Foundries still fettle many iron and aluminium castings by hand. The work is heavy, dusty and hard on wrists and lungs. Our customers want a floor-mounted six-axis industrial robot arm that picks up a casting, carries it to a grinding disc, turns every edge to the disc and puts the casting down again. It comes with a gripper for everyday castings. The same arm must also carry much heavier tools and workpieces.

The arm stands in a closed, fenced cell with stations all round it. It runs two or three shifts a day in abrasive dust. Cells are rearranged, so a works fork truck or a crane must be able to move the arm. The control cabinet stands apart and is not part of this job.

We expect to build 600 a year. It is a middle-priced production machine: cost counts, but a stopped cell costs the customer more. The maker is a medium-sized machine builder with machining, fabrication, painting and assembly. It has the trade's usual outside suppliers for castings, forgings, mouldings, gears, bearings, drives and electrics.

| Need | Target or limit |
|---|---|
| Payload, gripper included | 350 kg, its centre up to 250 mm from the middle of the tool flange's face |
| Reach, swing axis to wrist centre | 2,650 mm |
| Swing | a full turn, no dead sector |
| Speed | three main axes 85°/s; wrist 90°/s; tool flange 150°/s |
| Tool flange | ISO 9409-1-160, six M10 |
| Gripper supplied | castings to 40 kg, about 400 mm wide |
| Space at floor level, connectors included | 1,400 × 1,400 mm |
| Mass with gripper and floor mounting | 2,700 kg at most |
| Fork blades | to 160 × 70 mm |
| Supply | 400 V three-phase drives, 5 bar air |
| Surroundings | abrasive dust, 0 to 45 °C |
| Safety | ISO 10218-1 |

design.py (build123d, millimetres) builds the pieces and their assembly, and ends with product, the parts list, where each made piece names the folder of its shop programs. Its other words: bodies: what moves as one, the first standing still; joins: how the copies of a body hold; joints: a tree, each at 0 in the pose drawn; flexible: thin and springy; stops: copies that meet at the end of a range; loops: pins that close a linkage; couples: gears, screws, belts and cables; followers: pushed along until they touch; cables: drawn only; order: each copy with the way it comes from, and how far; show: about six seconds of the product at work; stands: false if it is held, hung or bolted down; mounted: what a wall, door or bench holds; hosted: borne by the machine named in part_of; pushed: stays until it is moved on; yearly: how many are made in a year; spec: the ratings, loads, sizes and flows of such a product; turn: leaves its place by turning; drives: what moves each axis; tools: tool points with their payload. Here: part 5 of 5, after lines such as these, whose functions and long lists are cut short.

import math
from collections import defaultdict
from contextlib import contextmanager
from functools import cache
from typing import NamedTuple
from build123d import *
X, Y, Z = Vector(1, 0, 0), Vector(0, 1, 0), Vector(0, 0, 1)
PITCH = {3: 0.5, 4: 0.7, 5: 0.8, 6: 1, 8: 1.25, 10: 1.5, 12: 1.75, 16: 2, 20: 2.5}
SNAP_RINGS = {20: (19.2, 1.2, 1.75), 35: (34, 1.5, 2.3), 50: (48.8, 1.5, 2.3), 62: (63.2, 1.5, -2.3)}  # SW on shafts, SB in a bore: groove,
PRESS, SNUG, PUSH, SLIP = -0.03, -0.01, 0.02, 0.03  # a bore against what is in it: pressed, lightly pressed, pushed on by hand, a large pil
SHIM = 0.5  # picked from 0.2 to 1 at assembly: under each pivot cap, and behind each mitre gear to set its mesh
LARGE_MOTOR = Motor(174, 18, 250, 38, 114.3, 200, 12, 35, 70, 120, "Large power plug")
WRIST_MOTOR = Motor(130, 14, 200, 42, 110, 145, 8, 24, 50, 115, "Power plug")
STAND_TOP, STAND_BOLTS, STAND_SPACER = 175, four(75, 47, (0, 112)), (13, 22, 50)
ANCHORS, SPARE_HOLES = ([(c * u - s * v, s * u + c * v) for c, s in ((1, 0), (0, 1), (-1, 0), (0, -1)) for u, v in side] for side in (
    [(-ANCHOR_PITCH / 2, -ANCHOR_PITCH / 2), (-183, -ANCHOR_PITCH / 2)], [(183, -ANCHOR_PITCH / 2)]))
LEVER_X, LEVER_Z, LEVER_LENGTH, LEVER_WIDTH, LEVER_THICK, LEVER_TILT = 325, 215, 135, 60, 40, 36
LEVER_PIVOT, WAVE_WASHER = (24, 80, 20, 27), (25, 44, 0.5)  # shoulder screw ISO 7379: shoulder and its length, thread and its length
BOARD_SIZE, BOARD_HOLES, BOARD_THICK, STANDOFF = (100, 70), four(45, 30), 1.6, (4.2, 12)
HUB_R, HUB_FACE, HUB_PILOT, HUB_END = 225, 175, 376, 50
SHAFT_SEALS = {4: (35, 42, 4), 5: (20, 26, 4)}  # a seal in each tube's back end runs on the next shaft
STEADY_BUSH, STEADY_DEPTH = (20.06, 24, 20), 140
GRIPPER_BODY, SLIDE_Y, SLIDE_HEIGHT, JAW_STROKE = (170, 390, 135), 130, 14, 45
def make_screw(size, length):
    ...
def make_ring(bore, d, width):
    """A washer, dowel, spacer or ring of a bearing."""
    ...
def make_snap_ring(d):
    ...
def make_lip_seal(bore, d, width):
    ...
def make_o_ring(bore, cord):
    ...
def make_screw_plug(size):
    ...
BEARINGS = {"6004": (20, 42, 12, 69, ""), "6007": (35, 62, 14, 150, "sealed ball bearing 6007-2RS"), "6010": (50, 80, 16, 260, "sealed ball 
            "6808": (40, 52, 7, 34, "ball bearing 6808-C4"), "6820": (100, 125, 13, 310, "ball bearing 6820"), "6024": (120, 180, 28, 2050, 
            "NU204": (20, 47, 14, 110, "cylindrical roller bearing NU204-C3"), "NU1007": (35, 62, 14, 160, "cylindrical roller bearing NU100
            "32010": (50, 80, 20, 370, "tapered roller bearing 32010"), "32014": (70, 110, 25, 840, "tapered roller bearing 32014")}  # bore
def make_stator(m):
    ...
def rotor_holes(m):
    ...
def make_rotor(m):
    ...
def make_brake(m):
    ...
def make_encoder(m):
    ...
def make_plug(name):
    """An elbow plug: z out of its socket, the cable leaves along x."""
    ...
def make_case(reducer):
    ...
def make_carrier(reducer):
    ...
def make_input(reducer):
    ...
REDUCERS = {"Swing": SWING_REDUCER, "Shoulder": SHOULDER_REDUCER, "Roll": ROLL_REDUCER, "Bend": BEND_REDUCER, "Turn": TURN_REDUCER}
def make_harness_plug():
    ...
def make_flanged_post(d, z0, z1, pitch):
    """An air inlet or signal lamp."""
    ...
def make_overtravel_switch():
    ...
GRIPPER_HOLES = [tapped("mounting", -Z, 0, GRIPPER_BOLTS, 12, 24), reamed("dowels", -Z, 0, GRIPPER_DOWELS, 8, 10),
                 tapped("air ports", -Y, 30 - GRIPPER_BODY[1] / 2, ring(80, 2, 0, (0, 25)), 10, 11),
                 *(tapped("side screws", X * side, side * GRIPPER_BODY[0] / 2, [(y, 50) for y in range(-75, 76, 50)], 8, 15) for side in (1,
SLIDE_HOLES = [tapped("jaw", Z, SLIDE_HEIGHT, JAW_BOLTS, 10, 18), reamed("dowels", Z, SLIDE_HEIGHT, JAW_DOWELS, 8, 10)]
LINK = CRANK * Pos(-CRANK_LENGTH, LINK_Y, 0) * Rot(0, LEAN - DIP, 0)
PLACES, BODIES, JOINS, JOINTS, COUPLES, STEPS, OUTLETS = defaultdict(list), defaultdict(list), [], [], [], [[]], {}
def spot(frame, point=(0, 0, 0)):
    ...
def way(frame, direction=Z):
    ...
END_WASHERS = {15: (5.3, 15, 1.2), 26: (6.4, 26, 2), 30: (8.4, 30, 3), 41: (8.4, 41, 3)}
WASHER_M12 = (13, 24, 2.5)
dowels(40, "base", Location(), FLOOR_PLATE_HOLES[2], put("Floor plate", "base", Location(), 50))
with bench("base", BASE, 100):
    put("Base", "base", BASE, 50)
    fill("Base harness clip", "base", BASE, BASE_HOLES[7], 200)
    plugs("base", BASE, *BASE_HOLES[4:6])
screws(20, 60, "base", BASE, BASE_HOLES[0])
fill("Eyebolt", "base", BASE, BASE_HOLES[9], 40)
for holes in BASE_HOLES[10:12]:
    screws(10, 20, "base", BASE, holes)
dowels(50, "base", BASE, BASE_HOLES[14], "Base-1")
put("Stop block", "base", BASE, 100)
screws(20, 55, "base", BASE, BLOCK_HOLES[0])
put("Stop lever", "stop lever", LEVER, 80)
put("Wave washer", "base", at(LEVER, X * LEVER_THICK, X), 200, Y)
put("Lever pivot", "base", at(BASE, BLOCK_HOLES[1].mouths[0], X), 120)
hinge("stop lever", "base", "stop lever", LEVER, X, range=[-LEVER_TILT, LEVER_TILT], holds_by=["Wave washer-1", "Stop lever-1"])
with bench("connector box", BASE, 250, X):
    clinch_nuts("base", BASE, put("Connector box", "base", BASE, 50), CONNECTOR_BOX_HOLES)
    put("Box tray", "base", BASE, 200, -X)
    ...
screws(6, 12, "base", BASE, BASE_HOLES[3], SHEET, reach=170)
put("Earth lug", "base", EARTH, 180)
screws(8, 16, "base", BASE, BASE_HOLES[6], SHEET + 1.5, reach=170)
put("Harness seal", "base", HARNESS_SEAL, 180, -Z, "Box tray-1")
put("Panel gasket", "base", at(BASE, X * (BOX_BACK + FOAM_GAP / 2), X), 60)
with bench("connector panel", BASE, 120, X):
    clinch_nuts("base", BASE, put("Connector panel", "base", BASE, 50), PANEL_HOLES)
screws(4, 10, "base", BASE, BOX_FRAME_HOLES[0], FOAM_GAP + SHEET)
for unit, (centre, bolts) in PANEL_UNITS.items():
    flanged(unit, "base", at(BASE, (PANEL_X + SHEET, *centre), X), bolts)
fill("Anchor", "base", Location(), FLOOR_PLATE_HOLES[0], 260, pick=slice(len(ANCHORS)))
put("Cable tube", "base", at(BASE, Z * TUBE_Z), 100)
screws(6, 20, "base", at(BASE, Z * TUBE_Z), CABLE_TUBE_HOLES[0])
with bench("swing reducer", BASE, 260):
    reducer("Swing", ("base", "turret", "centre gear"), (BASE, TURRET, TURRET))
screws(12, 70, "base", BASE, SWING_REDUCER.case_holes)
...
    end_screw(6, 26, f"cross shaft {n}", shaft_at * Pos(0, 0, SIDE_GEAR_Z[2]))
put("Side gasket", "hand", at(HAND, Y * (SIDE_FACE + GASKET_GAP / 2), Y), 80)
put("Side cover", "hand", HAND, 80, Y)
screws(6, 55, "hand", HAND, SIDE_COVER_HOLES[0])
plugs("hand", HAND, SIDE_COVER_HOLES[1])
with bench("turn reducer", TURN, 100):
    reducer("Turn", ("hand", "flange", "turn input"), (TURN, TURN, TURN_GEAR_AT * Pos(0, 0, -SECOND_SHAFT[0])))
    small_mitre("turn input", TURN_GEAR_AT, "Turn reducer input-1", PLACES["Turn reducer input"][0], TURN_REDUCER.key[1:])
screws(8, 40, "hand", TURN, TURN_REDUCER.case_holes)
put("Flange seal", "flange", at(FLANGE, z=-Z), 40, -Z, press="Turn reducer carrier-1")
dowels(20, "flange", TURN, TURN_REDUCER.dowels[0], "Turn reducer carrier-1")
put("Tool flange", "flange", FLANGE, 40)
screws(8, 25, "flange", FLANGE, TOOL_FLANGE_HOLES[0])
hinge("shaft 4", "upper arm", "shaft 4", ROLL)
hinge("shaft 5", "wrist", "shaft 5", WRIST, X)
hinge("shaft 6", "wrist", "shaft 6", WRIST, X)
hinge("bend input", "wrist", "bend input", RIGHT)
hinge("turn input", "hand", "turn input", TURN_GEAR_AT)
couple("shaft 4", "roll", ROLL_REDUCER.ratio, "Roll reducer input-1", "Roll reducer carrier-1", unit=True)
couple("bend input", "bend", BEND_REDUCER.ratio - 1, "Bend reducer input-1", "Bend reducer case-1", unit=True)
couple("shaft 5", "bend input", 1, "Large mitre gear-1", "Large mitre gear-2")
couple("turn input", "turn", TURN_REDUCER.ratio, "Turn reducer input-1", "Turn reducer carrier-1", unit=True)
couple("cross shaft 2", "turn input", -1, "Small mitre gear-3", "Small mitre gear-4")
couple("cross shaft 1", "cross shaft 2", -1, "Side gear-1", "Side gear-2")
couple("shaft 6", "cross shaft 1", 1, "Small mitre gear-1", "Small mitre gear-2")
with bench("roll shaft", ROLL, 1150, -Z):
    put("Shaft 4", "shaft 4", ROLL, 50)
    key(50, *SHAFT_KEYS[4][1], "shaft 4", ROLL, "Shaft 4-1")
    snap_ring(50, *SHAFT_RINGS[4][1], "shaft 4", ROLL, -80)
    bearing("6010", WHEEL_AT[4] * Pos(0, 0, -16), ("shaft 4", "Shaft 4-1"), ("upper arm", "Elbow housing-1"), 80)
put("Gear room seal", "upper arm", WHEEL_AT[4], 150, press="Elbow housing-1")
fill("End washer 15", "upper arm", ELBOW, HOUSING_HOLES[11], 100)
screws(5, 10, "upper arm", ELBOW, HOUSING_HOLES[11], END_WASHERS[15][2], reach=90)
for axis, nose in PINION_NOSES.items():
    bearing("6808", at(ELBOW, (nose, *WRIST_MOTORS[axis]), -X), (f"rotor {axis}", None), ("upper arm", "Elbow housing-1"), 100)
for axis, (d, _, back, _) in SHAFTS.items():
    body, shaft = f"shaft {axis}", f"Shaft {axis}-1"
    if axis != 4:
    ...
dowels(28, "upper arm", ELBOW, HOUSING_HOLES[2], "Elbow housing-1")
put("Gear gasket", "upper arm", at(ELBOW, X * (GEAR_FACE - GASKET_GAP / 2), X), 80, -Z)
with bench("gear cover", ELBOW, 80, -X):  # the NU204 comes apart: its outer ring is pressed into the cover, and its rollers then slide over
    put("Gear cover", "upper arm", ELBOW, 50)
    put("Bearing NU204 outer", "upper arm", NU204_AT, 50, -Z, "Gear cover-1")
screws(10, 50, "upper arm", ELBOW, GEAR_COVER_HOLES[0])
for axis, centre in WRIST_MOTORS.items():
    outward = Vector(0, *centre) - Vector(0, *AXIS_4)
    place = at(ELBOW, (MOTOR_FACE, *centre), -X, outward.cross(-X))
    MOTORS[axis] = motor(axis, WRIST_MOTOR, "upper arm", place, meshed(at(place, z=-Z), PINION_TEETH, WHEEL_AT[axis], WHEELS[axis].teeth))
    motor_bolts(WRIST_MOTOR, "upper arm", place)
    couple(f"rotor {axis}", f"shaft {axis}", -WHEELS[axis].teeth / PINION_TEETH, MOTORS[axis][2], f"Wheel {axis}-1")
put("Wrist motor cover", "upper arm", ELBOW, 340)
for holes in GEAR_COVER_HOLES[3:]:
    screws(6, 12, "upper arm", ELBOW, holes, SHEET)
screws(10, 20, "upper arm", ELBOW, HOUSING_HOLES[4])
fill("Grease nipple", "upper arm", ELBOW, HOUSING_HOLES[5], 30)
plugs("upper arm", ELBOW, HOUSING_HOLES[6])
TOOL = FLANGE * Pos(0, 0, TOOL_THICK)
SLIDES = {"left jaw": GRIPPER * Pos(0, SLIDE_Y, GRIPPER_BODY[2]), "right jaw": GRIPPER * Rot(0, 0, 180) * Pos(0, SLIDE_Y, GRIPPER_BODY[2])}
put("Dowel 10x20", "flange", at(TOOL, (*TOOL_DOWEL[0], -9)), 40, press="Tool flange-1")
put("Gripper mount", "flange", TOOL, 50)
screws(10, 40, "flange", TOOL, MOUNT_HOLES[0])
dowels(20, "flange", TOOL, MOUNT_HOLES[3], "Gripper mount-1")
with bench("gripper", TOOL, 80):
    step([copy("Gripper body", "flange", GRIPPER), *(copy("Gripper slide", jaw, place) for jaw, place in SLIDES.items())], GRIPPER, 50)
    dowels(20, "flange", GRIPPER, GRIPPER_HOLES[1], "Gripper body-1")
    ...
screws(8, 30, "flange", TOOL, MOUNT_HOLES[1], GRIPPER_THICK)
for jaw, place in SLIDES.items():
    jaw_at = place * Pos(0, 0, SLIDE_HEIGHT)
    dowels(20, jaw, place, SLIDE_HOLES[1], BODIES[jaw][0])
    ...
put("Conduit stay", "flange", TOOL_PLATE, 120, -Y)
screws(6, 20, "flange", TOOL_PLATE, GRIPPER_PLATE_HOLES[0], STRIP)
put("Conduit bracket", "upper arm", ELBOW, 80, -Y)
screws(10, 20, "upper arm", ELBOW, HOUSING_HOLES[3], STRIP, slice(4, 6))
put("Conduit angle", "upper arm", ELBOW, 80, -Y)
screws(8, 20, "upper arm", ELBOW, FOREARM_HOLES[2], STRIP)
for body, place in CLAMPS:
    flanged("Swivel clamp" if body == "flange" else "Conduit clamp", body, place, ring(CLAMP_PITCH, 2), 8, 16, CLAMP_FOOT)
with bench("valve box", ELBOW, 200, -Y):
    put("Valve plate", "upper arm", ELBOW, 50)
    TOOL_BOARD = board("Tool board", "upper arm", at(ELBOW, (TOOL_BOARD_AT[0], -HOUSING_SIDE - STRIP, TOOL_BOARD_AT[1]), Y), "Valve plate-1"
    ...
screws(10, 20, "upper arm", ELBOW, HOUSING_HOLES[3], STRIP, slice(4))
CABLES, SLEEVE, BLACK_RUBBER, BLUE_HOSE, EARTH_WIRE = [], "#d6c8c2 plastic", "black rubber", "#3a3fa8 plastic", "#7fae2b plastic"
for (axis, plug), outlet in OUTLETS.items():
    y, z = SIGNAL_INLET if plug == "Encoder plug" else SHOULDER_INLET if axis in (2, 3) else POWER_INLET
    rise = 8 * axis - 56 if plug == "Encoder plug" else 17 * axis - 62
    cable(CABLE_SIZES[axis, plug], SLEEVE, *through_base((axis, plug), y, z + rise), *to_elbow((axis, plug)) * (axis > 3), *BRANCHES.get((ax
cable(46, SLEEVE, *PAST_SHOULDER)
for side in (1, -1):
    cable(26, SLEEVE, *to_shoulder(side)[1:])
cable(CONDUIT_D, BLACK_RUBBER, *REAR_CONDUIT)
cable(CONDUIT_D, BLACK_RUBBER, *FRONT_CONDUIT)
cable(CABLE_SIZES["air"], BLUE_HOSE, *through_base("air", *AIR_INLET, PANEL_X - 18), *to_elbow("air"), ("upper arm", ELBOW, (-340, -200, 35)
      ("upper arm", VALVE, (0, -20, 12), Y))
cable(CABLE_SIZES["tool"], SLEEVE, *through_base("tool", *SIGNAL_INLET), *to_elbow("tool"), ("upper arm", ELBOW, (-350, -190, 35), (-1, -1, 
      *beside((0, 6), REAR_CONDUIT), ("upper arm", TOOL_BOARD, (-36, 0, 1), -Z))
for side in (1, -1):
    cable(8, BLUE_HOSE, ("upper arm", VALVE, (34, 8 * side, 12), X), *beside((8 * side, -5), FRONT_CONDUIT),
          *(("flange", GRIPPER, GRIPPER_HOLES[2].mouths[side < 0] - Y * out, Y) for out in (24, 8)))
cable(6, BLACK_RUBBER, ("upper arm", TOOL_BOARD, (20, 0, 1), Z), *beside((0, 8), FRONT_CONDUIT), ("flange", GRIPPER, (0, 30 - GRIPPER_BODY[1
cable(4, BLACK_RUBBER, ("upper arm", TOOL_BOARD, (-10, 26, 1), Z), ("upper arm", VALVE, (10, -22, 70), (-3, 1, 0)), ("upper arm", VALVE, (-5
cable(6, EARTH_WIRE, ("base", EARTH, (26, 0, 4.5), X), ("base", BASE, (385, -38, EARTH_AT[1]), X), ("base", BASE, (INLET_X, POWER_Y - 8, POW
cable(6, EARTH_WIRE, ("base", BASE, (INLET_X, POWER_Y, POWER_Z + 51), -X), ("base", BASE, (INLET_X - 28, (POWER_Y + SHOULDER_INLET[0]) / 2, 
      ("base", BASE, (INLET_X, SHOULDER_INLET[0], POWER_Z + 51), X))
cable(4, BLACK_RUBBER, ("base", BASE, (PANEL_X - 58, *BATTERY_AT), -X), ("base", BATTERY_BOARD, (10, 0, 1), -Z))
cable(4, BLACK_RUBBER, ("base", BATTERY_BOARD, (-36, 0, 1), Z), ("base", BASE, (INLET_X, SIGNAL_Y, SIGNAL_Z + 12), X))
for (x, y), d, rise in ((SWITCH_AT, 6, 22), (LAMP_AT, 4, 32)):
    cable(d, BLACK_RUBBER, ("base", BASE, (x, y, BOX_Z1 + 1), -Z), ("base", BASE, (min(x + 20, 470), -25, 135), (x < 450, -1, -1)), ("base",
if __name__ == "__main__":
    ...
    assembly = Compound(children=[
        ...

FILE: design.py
        *[place * make_ring(50.1, 59.8, SHIM) for place in PLACES["Link shim"]],  # Link shim
        *[place * make_ring(20.1, 26, SHIM) for place in PLACES["Mitre shim 20"]],  # Mitre shim 20
        *[place * make_ring(35.1, 45, SHIM) for place in PLACES["Mitre shim 35"]],  # Mitre shim 35
        *[place * make_o_ring(96, 2) for place in PLACES["O-ring 96x2"]],  # O-ring 96x2
        *[place * make_o_ring(115, 3) for place in PLACES["O-ring 115x3"]],  # O-ring 115x3
        *[place * make_o_ring(120, 3) for place in PLACES["O-ring 120x3"]],  # O-ring 120x3
        *[place * make_o_ring(155, 3) for place in PLACES["O-ring 155x3"]],  # O-ring 155x3
        *[place * make_o_ring(172, 3) for place in PLACES["O-ring 172x3"]],  # O-ring 172x3
        *[place * make_o_ring(180, 3) for place in PLACES["O-ring 180x3"]],  # O-ring 180x3
        *[place * make_o_ring(205, 3) for place in PLACES["O-ring 205x3"]],  # O-ring 205x3
        *[place * make_o_ring(240, 3) for place in PLACES["O-ring 240x3"]],  # O-ring 240x3
        *[place * make_o_ring(HUB_PILOT, 2) for place in PLACES["O-ring 376x2"]],  # O-ring 376x2
        *[place * make_o_ring(460, 3) for place in PLACES["O-ring 460x3"]],  # O-ring 460x3
        *[place * make_overtravel_switch() for place in PLACES["Overtravel switch"]],  # Overtravel switch
        *[place * make_harness_plug() for place in PLACES["Power inlet"]],  # Power inlet
        *[place * make_plug("Power plug") for place in PLACES["Power plug"]],  # Power plug
        *[place * make_carrier("Roll") for place in PLACES["Roll reducer carrier"]],  # Roll reducer carrier
        *[place * make_case("Roll") for place in PLACES["Roll reducer case"]],  # Roll reducer case
        *[place * make_input("Roll") for place in PLACES["Roll reducer input"]],  # Roll reducer input
        *[place * make_lip_seal(200, 230, 15) for place in PLACES["Roll seal"]],  # Roll seal
        *[place * make_screw(3, 6) for place in PLACES["Screw M3x6"]],  # Screw M3x6
        *[place * make_screw(4, 10) for place in PLACES["Screw M4x10"]],  # Screw M4x10
        *[place * make_screw(4, 30) for place in PLACES["Screw M4x30"]],  # Screw M4x30
        *[place * make_screw(5, 10) for place in PLACES["Screw M5x10"]],  # Screw M5x10
        *[place * make_screw(6, 12) for place in PLACES["Screw M6x12"]],  # Screw M6x12
        *[place * make_screw(6, 16) for place in PLACES["Screw M6x16"]],  # Screw M6x16
        *[place * make_screw(6, 20) for place in PLACES["Screw M6x20"]],  # Screw M6x20
        *[place * make_screw(6, 45) for place in PLACES["Screw M6x45"]],  # Screw M6x45
        *[place * make_screw(6, 55) for place in PLACES["Screw M6x55"]],  # Screw M6x55
        *[place * make_screw(8, 12) for place in PLACES["Screw M8x12"]],  # Screw M8x12
        *[place * make_screw(8, 16) for place in PLACES["Screw M8x16"]],  # Screw M8x16
        *[place * make_screw(8, 20) for place in PLACES["Screw M8x20"]],  # Screw M8x20
        *[place * make_screw(8, 25) for place in PLACES["Screw M8x25"]],  # Screw M8x25
        *[place * make_screw(8, 30) for place in PLACES["Screw M8x30"]],  # Screw M8x30
        *[place * make_screw(8, 40) for place in PLACES["Screw M8x40"]],  # Screw M8x40
        *[place * make_screw(10, 20) for place in PLACES["Screw M10x20"]],  # Screw M10x20
        *[place * make_screw(10, 35) for place in PLACES["Screw M10x35"]],  # Screw M10x35
        *[place * make_screw(10, 40) for place in PLACES["Screw M10x40"]],  # Screw M10x40
        *[place * make_screw(10, 45) for place in PLACES["Screw M10x45"]],  # Screw M10x45
        *[place * make_screw(10, 50) for place in PLACES["Screw M10x50"]],  # Screw M10x50
        *[place * make_screw(10, 80) for place in PLACES["Screw M10x80"]],  # Screw M10x80
        *[place * make_screw(12, 35) for place in PLACES["Screw M12x35"]],  # Screw M12x35
        *[place * make_screw(12, 40) for place in PLACES["Screw M12x40"]],  # Screw M12x40
        *[place * make_screw(12, 60) for place in PLACES["Screw M12x60"]],  # Screw M12x60
        *[place * make_screw(12, 65) for place in PLACES["Screw M12x65"]],  # Screw M12x65
        *[place * make_screw(12, 70) for place in PLACES["Screw M12x70"]],  # Screw M12x70
        *[place * make_screw(12, 90) for place in PLACES["Screw M12x90"]],  # Screw M12x90
        *[place * make_screw(12, 100) for place in PLACES["Screw M12x100"]],  # Screw M12x100
        *[place * make_screw(16, 20) for place in PLACES["Screw M16x20"]],  # Screw M16x20
        *[place * make_screw(16, 35) for place in PLACES["Screw M16x35"]],  # Screw M16x35
        *[place * make_screw(16, 40) for place in PLACES["Screw M16x40"]],  # Screw M16x40
        *[place * make_screw(16, 45) for place in PLACES["Screw M16x45"]],  # Screw M16x45
        *[place * make_screw(16, 55) for place in PLACES["Screw M16x55"]],  # Screw M16x55
        *[place * make_screw(16, 70) for place in PLACES["Screw M16x70"]],  # Screw M16x70
        *[place * make_screw(20, 55) for place in PLACES["Screw M20x55"]],  # Screw M20x55
        *[place * make_screw(20, 60) for place in PLACES["Screw M20x60"]],  # Screw M20x60
        *[place * make_screw_plug(8) for place in PLACES["Screw plug M8"]],  # Screw plug M8
        *[place * make_screw_plug(10) for place in PLACES["Screw plug M10"]],  # Screw plug M10
        *[place * make_ring(*SHAFT_SEALS[4]) for place in PLACES["Shaft seal 4"]],  # Shaft seal 4
        *[place * make_ring(*SHAFT_SEALS[5]) for place in PLACES["Shaft seal 5"]],  # Shaft seal 5
        *[place * make_harness_plug() for place in PLACES["Shoulder power inlet"]],  # Shoulder power inlet
        *[place * make_carrier("Shoulder") for place in PLACES["Shoulder reducer carrier"]],  # Shoulder reducer carrier
        *[place * make_case("Shoulder") for place in PLACES["Shoulder reducer case"]],  # Shoulder reducer case
        *[place * make_input("Shoulder") for place in PLACES["Shoulder reducer input"]],  # Shoulder reducer input
        *[place * make_harness_plug() for place in PLACES["Signal inlet"]],  # Signal inlet
        *[place * make_flanged_post(24, 0, 88, 44) for place in PLACES["Signal lamp"]],  # Signal lamp
        *[place * make_snap_ring(20) for place in PLACES["Snap ring 20"]],  # Snap ring 20
        *[place * make_snap_ring(35) for place in PLACES["Snap ring 35"]],  # Snap ring 35
        *[place * make_snap_ring(50) for place in PLACES["Snap ring 50"]],  # Snap ring 50
        *[place * make_snap_ring(62) for place in PLACES["Snap ring 62"]],  # Snap ring 62
        *[place * make_ring(*STAND_SPACER) for place in PLACES["Stand spacer"]],  # Stand spacer
        *[place * make_ring(3, *STANDOFF) for place in PLACES["Standoff"]],  # Standoff
        *[place * make_ring(STEADY_BUSH[0], STEADY_BUSH[1] - PRESS, STEADY_BUSH[2]) for place in PLACES["Steady bush"]],  # Steady bush
        *[place * make_carrier("Swing") for place in PLACES["Swing reducer carrier"]],  # Swing reducer carrier
        *[place * make_case("Swing") for place in PLACES["Swing reducer case"]],  # Swing reducer case
        *[place * make_input("Swing") for place in PLACES["Swing reducer input"]],  # Swing reducer input
        *[place * make_lip_seal(100, 120, 10) for place in PLACES["Trunnion seal"]],  # Trunnion seal
        *[place * make_lip_seal(110, 130, 12) for place in PLACES["Tube seal"]],  # Tube seal
        *[place * make_carrier("Turn") for place in PLACES["Turn reducer carrier"]],  # Turn reducer carrier
        *[place * make_case("Turn") for place in PLACES["Turn reducer case"]],  # Turn reducer case
        *[place * make_input("Turn") for place in PLACES["Turn reducer input"]],  # Turn reducer input
        *[place * make_ring(*WASHER_M12) for place in PLACES["Washer M12"]],  # Washer M12
        *[place * make_ring(*WAVE_WASHER) for place in PLACES["Wave washer"]],  # Wave washer
        *[place * make_brake(WRIST_MOTOR) for place in PLACES["Wrist motor brake"]],  # Wrist motor brake
        *[place * make_encoder(WRIST_MOTOR) for place in PLACES["Wrist motor encoder"]],  # Wrist motor encoder
        *[place * make_rotor(WRIST_MOTOR) for place in PLACES["Wrist motor rotor"]],  # Wrist motor rotor
        *[place * make_stator(WRIST_MOTOR) for place in PLACES["Wrist motor stator"]],  # Wrist motor stator
    ])

YELLOW, GREY, BLACK, ORANGE, BRIGHT, BLACKENED = "#f2e13c paint", "#4b4e4a paint", "#242426 paint", "#d8602c paint", "steel", "blackened steel"
FIBRE = "#6f8a78 card"  # oil-proof gasket paper
IRON, DUCTILE, CAST_ALU, ALU = "cast iron", "ductile iron", "aluminium A356", "aluminium 6061-T6"
SHEET_STEEL, PLATE_STEEL, STRONG_PLATE, BAR_STEEL = "steel DC01", "mild steel S235", "structural steel S355", "steel C45"
SHAFT_STEEL, GEAR_STEEL = "alloy steel 42CrMo4", "case-hardening steel 16MnCr5"
GRIPPER_NAME = "parallel gripper with double-acting air cylinder, pressure-keeping valve and two jaw sensors, 2 x 45 mm, 3900 N at 5 bar"


def made(folder, material, finish):
    return {"folder": folder, "material": material, "finish": finish}


def bought(name, finish, material, grams, holes=(), stud=()):
    threads = [{"male": False, "d": h.d, "pitch": PITCH[h.d], "from": list(p), "to": list(p - h.out * h.depth)} for h in holes if h.kind.startswith("tap") for p in h.mouths]
    if stud:
        threads.append({"male": True, "d": stud[0], "pitch": PITCH[stud[0]], "from": [0, 0, 0], "to": [0, 0, -stud[1]]})
    return {"bought": name, "finish": finish, "material": material, "grams": grams, **({"threads": threads} if threads else {})}


def motor_parts(kind, name, m, grams):
    return {f"{kind} stator": bought(name, "black paint", "steel", grams[0]), f"{kind} rotor": bought(name, BRIGHT, "steel", grams[1], rotor_holes(m)),
            f"{kind} brake": bought(name, BLACKENED, "steel", grams[2]), f"{kind} encoder": bought(name, "#c0281e plastic", "PBT-GF30", grams[3])}


def drive(joint, axis, rated, peak, speed, **more):
    return {"joint": joint, "by": list(MOTORS[axis][:2]), "rated": rated, "peak": peak, "speed": speed, "brake": True, **more}


product = {
    "name": "Six-axis parallel-link industrial robot, 350 kg",
    "yearly": 600,
    "pieces": {
        "Floor plate": made("floor_plate", PLATE_STEEL, "#8f8e8b paint"),
        "Base": made("base", IRON, GREY),
        "Stop block": made("stop_block", DUCTILE, BLACK),
        "Stop lever": made("stop_lever", STRONG_PLATE, BLACKENED),
        "Connector box": made("connector_box", SHEET_STEEL, GREY),
        "Box tray": made("box_tray", SHEET_STEEL, GREY),
        "Box frame": made("box_frame", SHEET_STEEL, GREY),
        "Panel gasket": made("panel_gasket", "foam", BLACK_RUBBER),
        "Connector panel": made("connector_panel", SHEET_STEEL, GREY),

        "Cable tube": made("cable_tube", BAR_STEEL, BRIGHT),
        "Centre gear": made("centre_gear", GEAR_STEEL, BRIGHT),
        "Swing table": made("swing_table", IRON, YELLOW),
        "Turret": made("turret", DUCTILE, YELLOW),
        "Swing motor cover": made("swing_cover", SHEET_STEEL, YELLOW),
        "Cover stand": made("cover_stand", PLATE_STEEL, YELLOW),
        "Cable guard": made("cable_guard", PLATE_STEEL, YELLOW),
        "Fork plate": made("fork_plate", STRONG_PLATE, BLACK),
        "Fork pocket": made("fork_pocket", PLATE_STEEL, BLACK),
        "Shoulder flange": made("shoulder_flange", IRON, YELLOW),
        "Shoulder motor cover": made("shoulder_cover", SHEET_STEEL, YELLOW),
        "Cover bracket": made("cover_bracket", PLATE_STEEL, YELLOW),
        "Lower arm": made("lower_arm", DUCTILE, YELLOW),
        "Crank": made("crank", DUCTILE, YELLOW),
        "Link": made("link", DUCTILE, YELLOW),
        "Elbow pin": made("elbow_pin", SHAFT_STEEL, BRIGHT),
        "Elbow cap": made("elbow_cap", BAR_STEEL, BLACKENED),
        "Link pin": made("link_pin", SHAFT_STEEL, BRIGHT),
        "Link sleeve": made("link_sleeve", BAR_STEEL, BRIGHT),
        "Link spacer": made("link_spacer", BAR_STEEL, BRIGHT),
        "Crank cap": made("link_cap", BAR_STEEL, GREY),
        "Tail cap": made("link_cap", BAR_STEEL, YELLOW),
        "Elbow housing": made("elbow_housing", CAST_ALU, YELLOW),
        "Gear gasket": made("gear_gasket", "card", FIBRE),
        "Gear cover": made("gear_cover", CAST_ALU, YELLOW),
        "Wrist motor cover": made("wrist_motor_cover", SHEET_STEEL, YELLOW),
        "Forearm": made("forearm", CAST_ALU, YELLOW),
        "Pinion 1": made("pinion_1", GEAR_STEEL, BRIGHT),
        "Pinion 4": made("pinion_4", GEAR_STEEL, BRIGHT),
        "Pinion 5": made("pinion_5", GEAR_STEEL, BRIGHT),
        "Pinion 6": made("pinion_6", GEAR_STEEL, BRIGHT),
        "Wheel 4": made("wheel_4", GEAR_STEEL, BRIGHT),
        "Wheel 5": made("wheel_5", GEAR_STEEL, BRIGHT),
        "Wheel 6": made("wheel_6", GEAR_STEEL, BRIGHT),
        "Shaft 4": made("shaft_4", SHAFT_STEEL, BRIGHT),
        "Shaft 5": made("shaft_5", SHAFT_STEEL, BRIGHT),
        "Shaft 6": made("shaft_6", SHAFT_STEEL, BRIGHT),
        "Seal ring": made("seal_ring", BAR_STEEL, YELLOW),
        "Wrist body": made("wrist_body", DUCTILE, YELLOW),
        "Shaft cartridge": made("cartridge", BAR_STEEL, BRIGHT),
        "Large mitre gear": made("large_mitre_gear", GEAR_STEEL, BRIGHT),
        "Small mitre gear": made("small_mitre_gear", GEAR_STEEL, BRIGHT),
        "Trunnion": made("trunnion", BAR_STEEL, BRIGHT),
        "Bearing spacer": made("bearing_spacer", BAR_STEEL, BRIGHT),
        "Cross shaft": made("cross_shaft", SHAFT_STEEL, BRIGHT),
        "Side gear": made("side_gear", GEAR_STEEL, BRIGHT),
        "Tilt housing": made("tilt_housing", DUCTILE, YELLOW),
        "Bend cover": made("bend_cover", IRON, YELLOW),
        "Side gasket": made("side_gasket", "card", FIBRE),
        "Side cover": made("side_cover", CAST_ALU, YELLOW),
        "Tool flange": made("tool_flange", BAR_STEEL, BLACKENED),
        "Gripper mount": made("gripper_mount", CAST_ALU, BLACK),
        "Gripper plate": made("gripper_plate", ALU, ORANGE),
        "Jaw": made("jaw", CAST_ALU, ORANGE),
        "Conduit stay": made("conduit_stay", PLATE_STEEL, BLACK),
        "Conduit bracket": made("conduit_bracket", PLATE_STEEL, YELLOW),
        "Conduit angle": made("conduit_angle", PLATE_STEEL, YELLOW),
        "Valve plate": made("valve_plate", ALU, BLACK),
        "Valve box": made("valve_box", SHEET_STEEL, BLACK),
        "Valve box end": made("valve_box_end", SHEET_STEEL, BLACK),
        "Valve box gasket": made("valve_box_gasket", "foam", BLACK_RUBBER),
        "Battery board": made("battery_board", "FR4", "green plastic"),
        "Tool board": made("tool_board", "FR4", "green plastic"),
        **motor_parts("Large motor", "AC servo motor 400 V 6 kW, 4000 rpm, 44 N m at stall, 125 N m peak, with 90 V 70 N m brake and absolute encoder", LARGE_MOTOR, (25500, 9300, 4200, 650)),
        **motor_parts("Wrist motor", "AC servo motor 400 V 3 kW, 4000 rpm, 15 N m at stall, 45 N m peak, with 90 V 20 N m brake and absolute encoder", WRIST_MOTOR, (10500, 3600, 1900, 500)),
        **{f"{joint} reducer {part}": bought(r.name, finish, "steel", grams, holes) for joint, r in REDUCERS.items()
           for part, finish, grams, holes in zip(("case", "carrier", "input"), (BLACK, BRIGHT, BRIGHT), r.grams, ([], [r.carrier_holes], r.input_holes))},
        **{f"Bearing {size} {which}": bought(f"{name}, {bore} x {d} x {width}", BRIGHT, "bearing steel 100Cr6", grams / 2) if name else {"bought": f"BEARING {size}"}
           for size, (bore, d, width, grams, name) in BEARINGS.items() for which in ("inner", "outer")},
        # Screws are of class 12.9; where a head bears on aluminium, it is tightened to 200 MPa under the head and no further.
        # They go in with threadlocker, plugs and nipples with thread sealant; neither is a piece
        **{name: {"bought": name.replace("Screw", "ISO4762"), "finish": BLACKENED} for name in PLACES if name.startswith("Screw M")},
        **{f"Screw plug M{size}": {"bought": f"ISO4026 M{size}x{size}", "finish": BLACKENED} for size in (8, 10)},
        **{name: {"bought": name.replace("Dowel", "ISO2338")} for name in PLACES if name.startswith("Dowel")},
        **{name: {"bought": name.replace("O-ring", "ORING"), "material": "rubber NBR"} for name in PLACES if name.startswith("O-ring")},
        **{name: {"bought": name.replace("Key", "parallel key DIN 6885"), "finish": BRIGHT, "material": BAR_STEEL} for name in PLACES if name.startswith("Key")},
        **{f"End washer {d}": {"bought": f"large washer {bore} x {d} x {t}", "finish": BLACKENED, "material": "steel"} for bore, d, t in END_WASHERS.values()},
        **{f"Snap ring {d}": {"bought": f"snap ring {'SW' if height > 0 else 'SB'} {d}", "finish": BLACKENED, "material": "spring steel", "flexible": True}
           for d, (_, _, height) in SNAP_RINGS.items()},
        **{f"Shaft seal {axis}": bought(f"sealing ring G {bore} x {d} x {width}", "black rubber", "rubber FKM", 3) for axis, (bore, d, width) in SHAFT_SEALS.items()},
        "Washer M12": {"bought": "ISO7089 M12", "finish": BLACKENED},  # 300 HV
        "Wave washer": {"bought": "DIN137 M24"},
        "Lever pivot": bought("shoulder screw ISO 7379 24 x 80, M20", BLACKENED, "steel", 460, stud=LEVER_PIVOT[2:]),
        "Eyebolt": bought("eyebolt DIN 580 M20", "zinc steel", "steel", 450, stud=(20, 30)),
        "Stand spacer": bought("spacer sleeve 13 x 22 x 50", "zinc steel", "steel", 97),
        "Mitre shim 20": bought("shim ring 20 x 26 x 0.5", BRIGHT, "steel", 1),
        "Mitre shim 35": bought("shim ring DIN 988 35 x 45 x 0.5", BRIGHT, "steel", 2.5),
        "Gear room seal": bought("rotary shaft seal 65 x 80 x 8, FKM", "black rubber", "rubber FKM", 25),
        "Cartridge seal": bought("rotary shaft seal 35 x 55 x 8, FKM", "black rubber", "rubber FKM", 18),
        "Tube seal": bought("rotary shaft seal 110 x 130 x 12", "black rubber", "rubber FKM", 70),
        "Roll seal": bought("rotary shaft seal 200 x 230 x 15", "black rubber", "rubber FKM", 190),
        "Bend seal": bought("rotary shaft seal 170 x 200 x 12", "black rubber", "rubber FKM", 150),
        "Trunnion seal": bought("rotary shaft seal 100 x 120 x 10", "black rubber", "rubber FKM", 55),
        "Elbow seal": bought("rotary shaft seal 85 x 110 x 12", "black rubber", "rubber NBR", 65),
        "Link seal": bought("rotary shaft seal 60 x 80 x 8", "black rubber", "rubber NBR", 28),
        "Dust seal": bought("rotary shaft seal 420 x 460 x 20", "black rubber", "rubber NBR", 750),
        "Flange seal": bought("V-ring dust seal VS-150", "black rubber", "rubber NBR", 45),
        "Elbow shim": bought("shim ring DIN 988 65 x 85 x 0.5", BRIGHT, "steel", 9),
        "Link shim": bought("shim ring 50 x 60 x 0.5", BRIGHT, "steel", 4),
        "Steady bush": bought("oil-filled sintered bronze bush ISO 2795 20 x 24 x 20", "bronze", "bronze", 19),
        "Grease nipple": bought("grease nipple DIN 71412 M8", "zinc steel", "steel", 6, stud=(8, 6)),
        "Arm buffer": bought("polyurethane stop buffer 100 x 50 x 40 on its steel plate, 600 J, 100 kN", "black rubber", "TPU", 480),
        "Large arm buffer": bought("polyurethane stop buffer 120 x 60 x 70 on its steel plate, 1700 J, 147 kN", "#e3cf4a plastic", "TPU", 940),
        "Jaw pad": bought("gripper pad 35 x 15 with M8 stud", "black rubber", "rubber NBR", 35, stud=(8, 13)),
        "Grommet": bought("split cable grommet for a 75 hole and a 26 sleeve", "black rubber", "rubber NBR", 155),
        "Harness seal": bought("split multi-cable grommet for an 84 hole and 14 cables, IP65", "black rubber", "rubber NBR", 80),
        "Hose fitting": bought("push-in air fitting M10 for 8 mm hose", "chrome", "brass C360", 18, stud=(10, 8)),
        "Base harness clip": bought("rubber-lined two-part cable clamp for 74 mm, with M8 stud", "zinc steel", "steel", 150, stud=(8, 12)),
        "Arm harness clip": bought("rubber-lined two-part cable clamp for 42 mm, with M8 stud", "zinc steel", "steel", 75, stud=(8, 12)),
        "Earth lug": bought("ring terminal M8 for a 10 mm2 earth wire", "zinc steel", "copper", 6),
        "Anchor": {**bought("floor anchor M20 with nut and washer", BLACKENED, "steel", 260), "hosted": True},  # its host is the concrete floor
        "Large power plug": bought("keyed elbow plug M40, motor power and brake, 630 V 75 A", "#3a3b3c paint", "aluminium A380", 340),
        "Power plug": bought("keyed elbow plug M23, motor power and brake, 630 V 30 A", "#3a3b3c paint", "aluminium A380", 110),
        "Encoder plug": bought("keyed elbow plug, encoder, 10 poles", "#3a3b3c paint", "aluminium A380", 45),
        "Standoff": {"bought": "STANDOFF M3x12"},
        "Clinch nut": {"bought": "CLINCH M4"},
        "Power inlet": bought("heavy-duty connector Han-Modular 24 B, 4 x 70 A, 9 x 40 A and 12 x 10 A, with earth, 690 V", "#b9bcbd paint", "aluminium A380", 650),
        "Shoulder power inlet": bought("heavy-duty connector Han K 6/6 in 24 B, 6 x 100 A and 6 x 16 A, with earth, 690 V", "#b9bcbd paint", "aluminium A380", 750),
        "Signal inlet": bought("heavy-duty connector Han 24 B, encoders and signals, 250 V 10 A", "#b9bcbd paint", "aluminium A380", 600),
        "Air inlet": bought("flanged bulkhead air coupling for 10 mm hose", "brass", "brass C360", 90),
        "Battery case": bought("panel battery case with 4 D cells, 6 V", "black plastic", "ABS", 700),
        # The stop lever covers the switch through the whole range. Tipped further, either way, or broken off, it uncovers it, and that opens the stop circuit.
        "Overtravel switch": bought("inductive overtravel switch 24 V, two channels", "black plastic", "PBT-GF30", 650),
        "Signal lamp": bought("servo-on signal lamp 24 V 2 W", "#5a4c48 plastic", "PC", 70),
        "Gripper valve": bought("5/2 solenoid valve 24 V 2 W with spring return and silencers", "black plastic", "aluminium A380", 210),
        "Conduit clamp": bought("conduit clamp for 48 mm conduit", "black plastic", "PA6-GF30", 140),
        "Swivel clamp": bought("swivel conduit clamp for 48 mm corrugated conduit", "black plastic", "PA6-GF30", 140),
        "Conduit fitting": bought("flanged conduit fitting for 48 mm conduit", "black plastic", "PA6", 60),
        "Gripper body": bought(GRIPPER_NAME, "#3a3b3c paint", ALU, 24000, GRIPPER_HOLES),
        "Gripper slide": bought(GRIPPER_NAME, BLACKENED, "steel", 2400, SLIDE_HOLES),
    },
    "bodies": dict(BODIES),
    "joins": JOINS,
    "joints": JOINTS,
    "loops": [{"between": ["link", "upper arm"], "at": spot(LINK_TOP), "axis": way(LINK, Y)}],
    "couples": COUPLES,
    "followers": [{"joint": "stop lever", "between": ["Stop lever-1", "Turret-1"], "pushed": True}],
    "stops": [*({"joint": jaw, "at": end, "between": [f"Gripper slide-{n}", "Gripper body-1"]} for n, jaw in enumerate(SLIDES, 1) for end in (0, JAW_STROKE)),
              *({"joint": "stop lever", "at": end, "between": ["Stop lever-1", "Stop block-1"]} for end in (-LEVER_TILT, LEVER_TILT))],
    # Rated: the motor's stall torque x ratio x 0.85 (wrist 0.8), or the reducer's rating if that is less.
    # Peak: the reducer's limit for starts and stops, 2.5 x its rating. Rated torque at full speed lasts only the seconds of a move.
    # At full reach with 350 kg, axes 2 and 3 carry 7,900 and 7,600 N m, and axis 3 8,700 with the load as far out as the wrist's 2,000 N m allow; each brake holds 16,800.
    # The speeds are what the drives could give; a safety-rated limit in the cabinet holds the three main axes to 85 degrees a second.
    # Motor 6 turns with roll as well as with bend, and one piston moves both jaws
    "drives": [drive("swing", 1, 4900, 12250, 100), drive("shoulder", 2, 8970, 22500, 95), drive("elbow drive", 3, 8970, 22500, 95),
               drive("roll", 4, 2000, 5000, 105), drive("bend", 5, 2000, 5000, 105, **{"with": "roll"}), drive("turn", 6, 1000, 2500, 170, **{"with": "bend"}),
               *({"joint": jaw, "by": ["Gripper body-1", f"Gripper slide-{n}"], "rated": 3900, "peak": 3900, "speed": 100} for n, jaw in enumerate(SLIDES, 1))],
    # This gripper is for castings to 40 kg, which its pads hold almost four times over when wet; heavier work takes a gripper of its own.
    "tools": [{"on": "Tool flange-1", "at": spot(TOOL), "payload_kg": 350}],  # the robot's rating, of which the gripper that is drawn uses 55 kg
    # The controller stands in its own cabinet; the cables end at the base's inlets. Rails:
    #   400 V three-phase, from six servo amplifiers. Every motor gives 1.53 N m an ampere, and 351 V of its own at 3,800 rpm, the most that an axis asks:
    #     motors 2 and 3 29 A (72 A for 3 s), by the shoulder power inlet; motor 1 21 A (52 A) and motors 4-6 10 A (25 A), by the power inlet
    #   90 V DC, from the brake unit: 0.4 A a brake, 2.4 A in all; by its motor's inlet
    #   5 V DC, from the axis card: 0.3 A an encoder, 1.8 A in all; signal inlet
    #   6 V DC, from four D cells through the battery board (fuse, diode): 2 mA; joins the encoder cables at the signal inlet
    #   24 V DC, from the cabinet's supply: 1 A for tool board, valve, sensors, lamp and overtravel switch; signal inlet
    #   earth: 10 mm2 from both power inlets to a screw of its own on box and base, and a core of each motor cable to that motor's frame
    #   air, 5 bar: air inlet, 10 mm hose to the valve, two 8 mm hoses to the gripper; hoses stand among the cables, without their bores
    # Each rail from the cabinet has its breaker or fuse there; the tool board has a 0.5 A fuse of its own.
    # Motor n and its brake: amplifier n and brake output n, by a 16 mm cable (1-3: 4 x 10 + 2 x 0.75 mm2) or a 12 mm one (4-6: 4 x 4 + 2 x 0.75) to the motor's power plug.
    # Encoder n: serial input n of the axis card, by a 7 mm screened cable to the motor's encoder plug.
    # Valve: robot output 1, by the 8 mm tool cable to the tool board's transistor, and a 4 mm lead from there. Without current it grips.
    # Jaw sensors, open and shut: robot inputs 1 and 2, by the tool cable, the tool board and a 6 mm lead that is rated for torsion.
    # Lamp: the servo-on output, by a 4 mm lead. Overtravel switch: the safety input, by a 6 mm lead; in series with the stop buttons
    # on cabinet and pendant, it drops the two contactors that feed the amplifiers, and the brake supply. The arm has no fan.
    "cables": CABLES,
    "order": STEPS[0],  # cables go in before the covers, grease last, and clinch nuts before the powder coat
    "show": [{"move": {"left jaw": 40, "right jaw": 40}, "seconds": 0.5},
             {"move": {"shoulder": -28, "elbow drive": -18, "bend": 18}, "seconds": 0.9},
             {"move": {"swing": 95, "shoulder": -19, "elbow drive": 14, "roll": 55, "bend": -110}, "seconds": 1.9},
             {"move": {"turn": 130, "roll": -30, "shoulder": -12}, "seconds": 1.3},
             {"move": {"swing": 0, "shoulder": -28, "elbow drive": -18, "roll": 0, "bend": 18, "turn": 0}, "seconds": 1.9},
             {"move": {"shoulder": 0, "elbow drive": 0, "bend": 0}, "seconds": 0.8},
             {"move": {"left jaw": 0, "right jaw": 0}, "seconds": 0.5}],
    "stands": False,  # It is anchored, and works behind an interlocked fence that guards its pinch points; the fence is left off
    "mounted": ["Floor plate-1", *(f"Anchor-{n + 1}" for n in range(len(ANCHORS)))],
    "spec": {"grams": 2182000, "volts": 400, "mates": [["Tool flange-1", "PCD 160"]], "loads": [{"on": "Tool flange-1", "newtons": 3430, "way": [0, 0, -1], "at": spot(TOOL)}]},
}
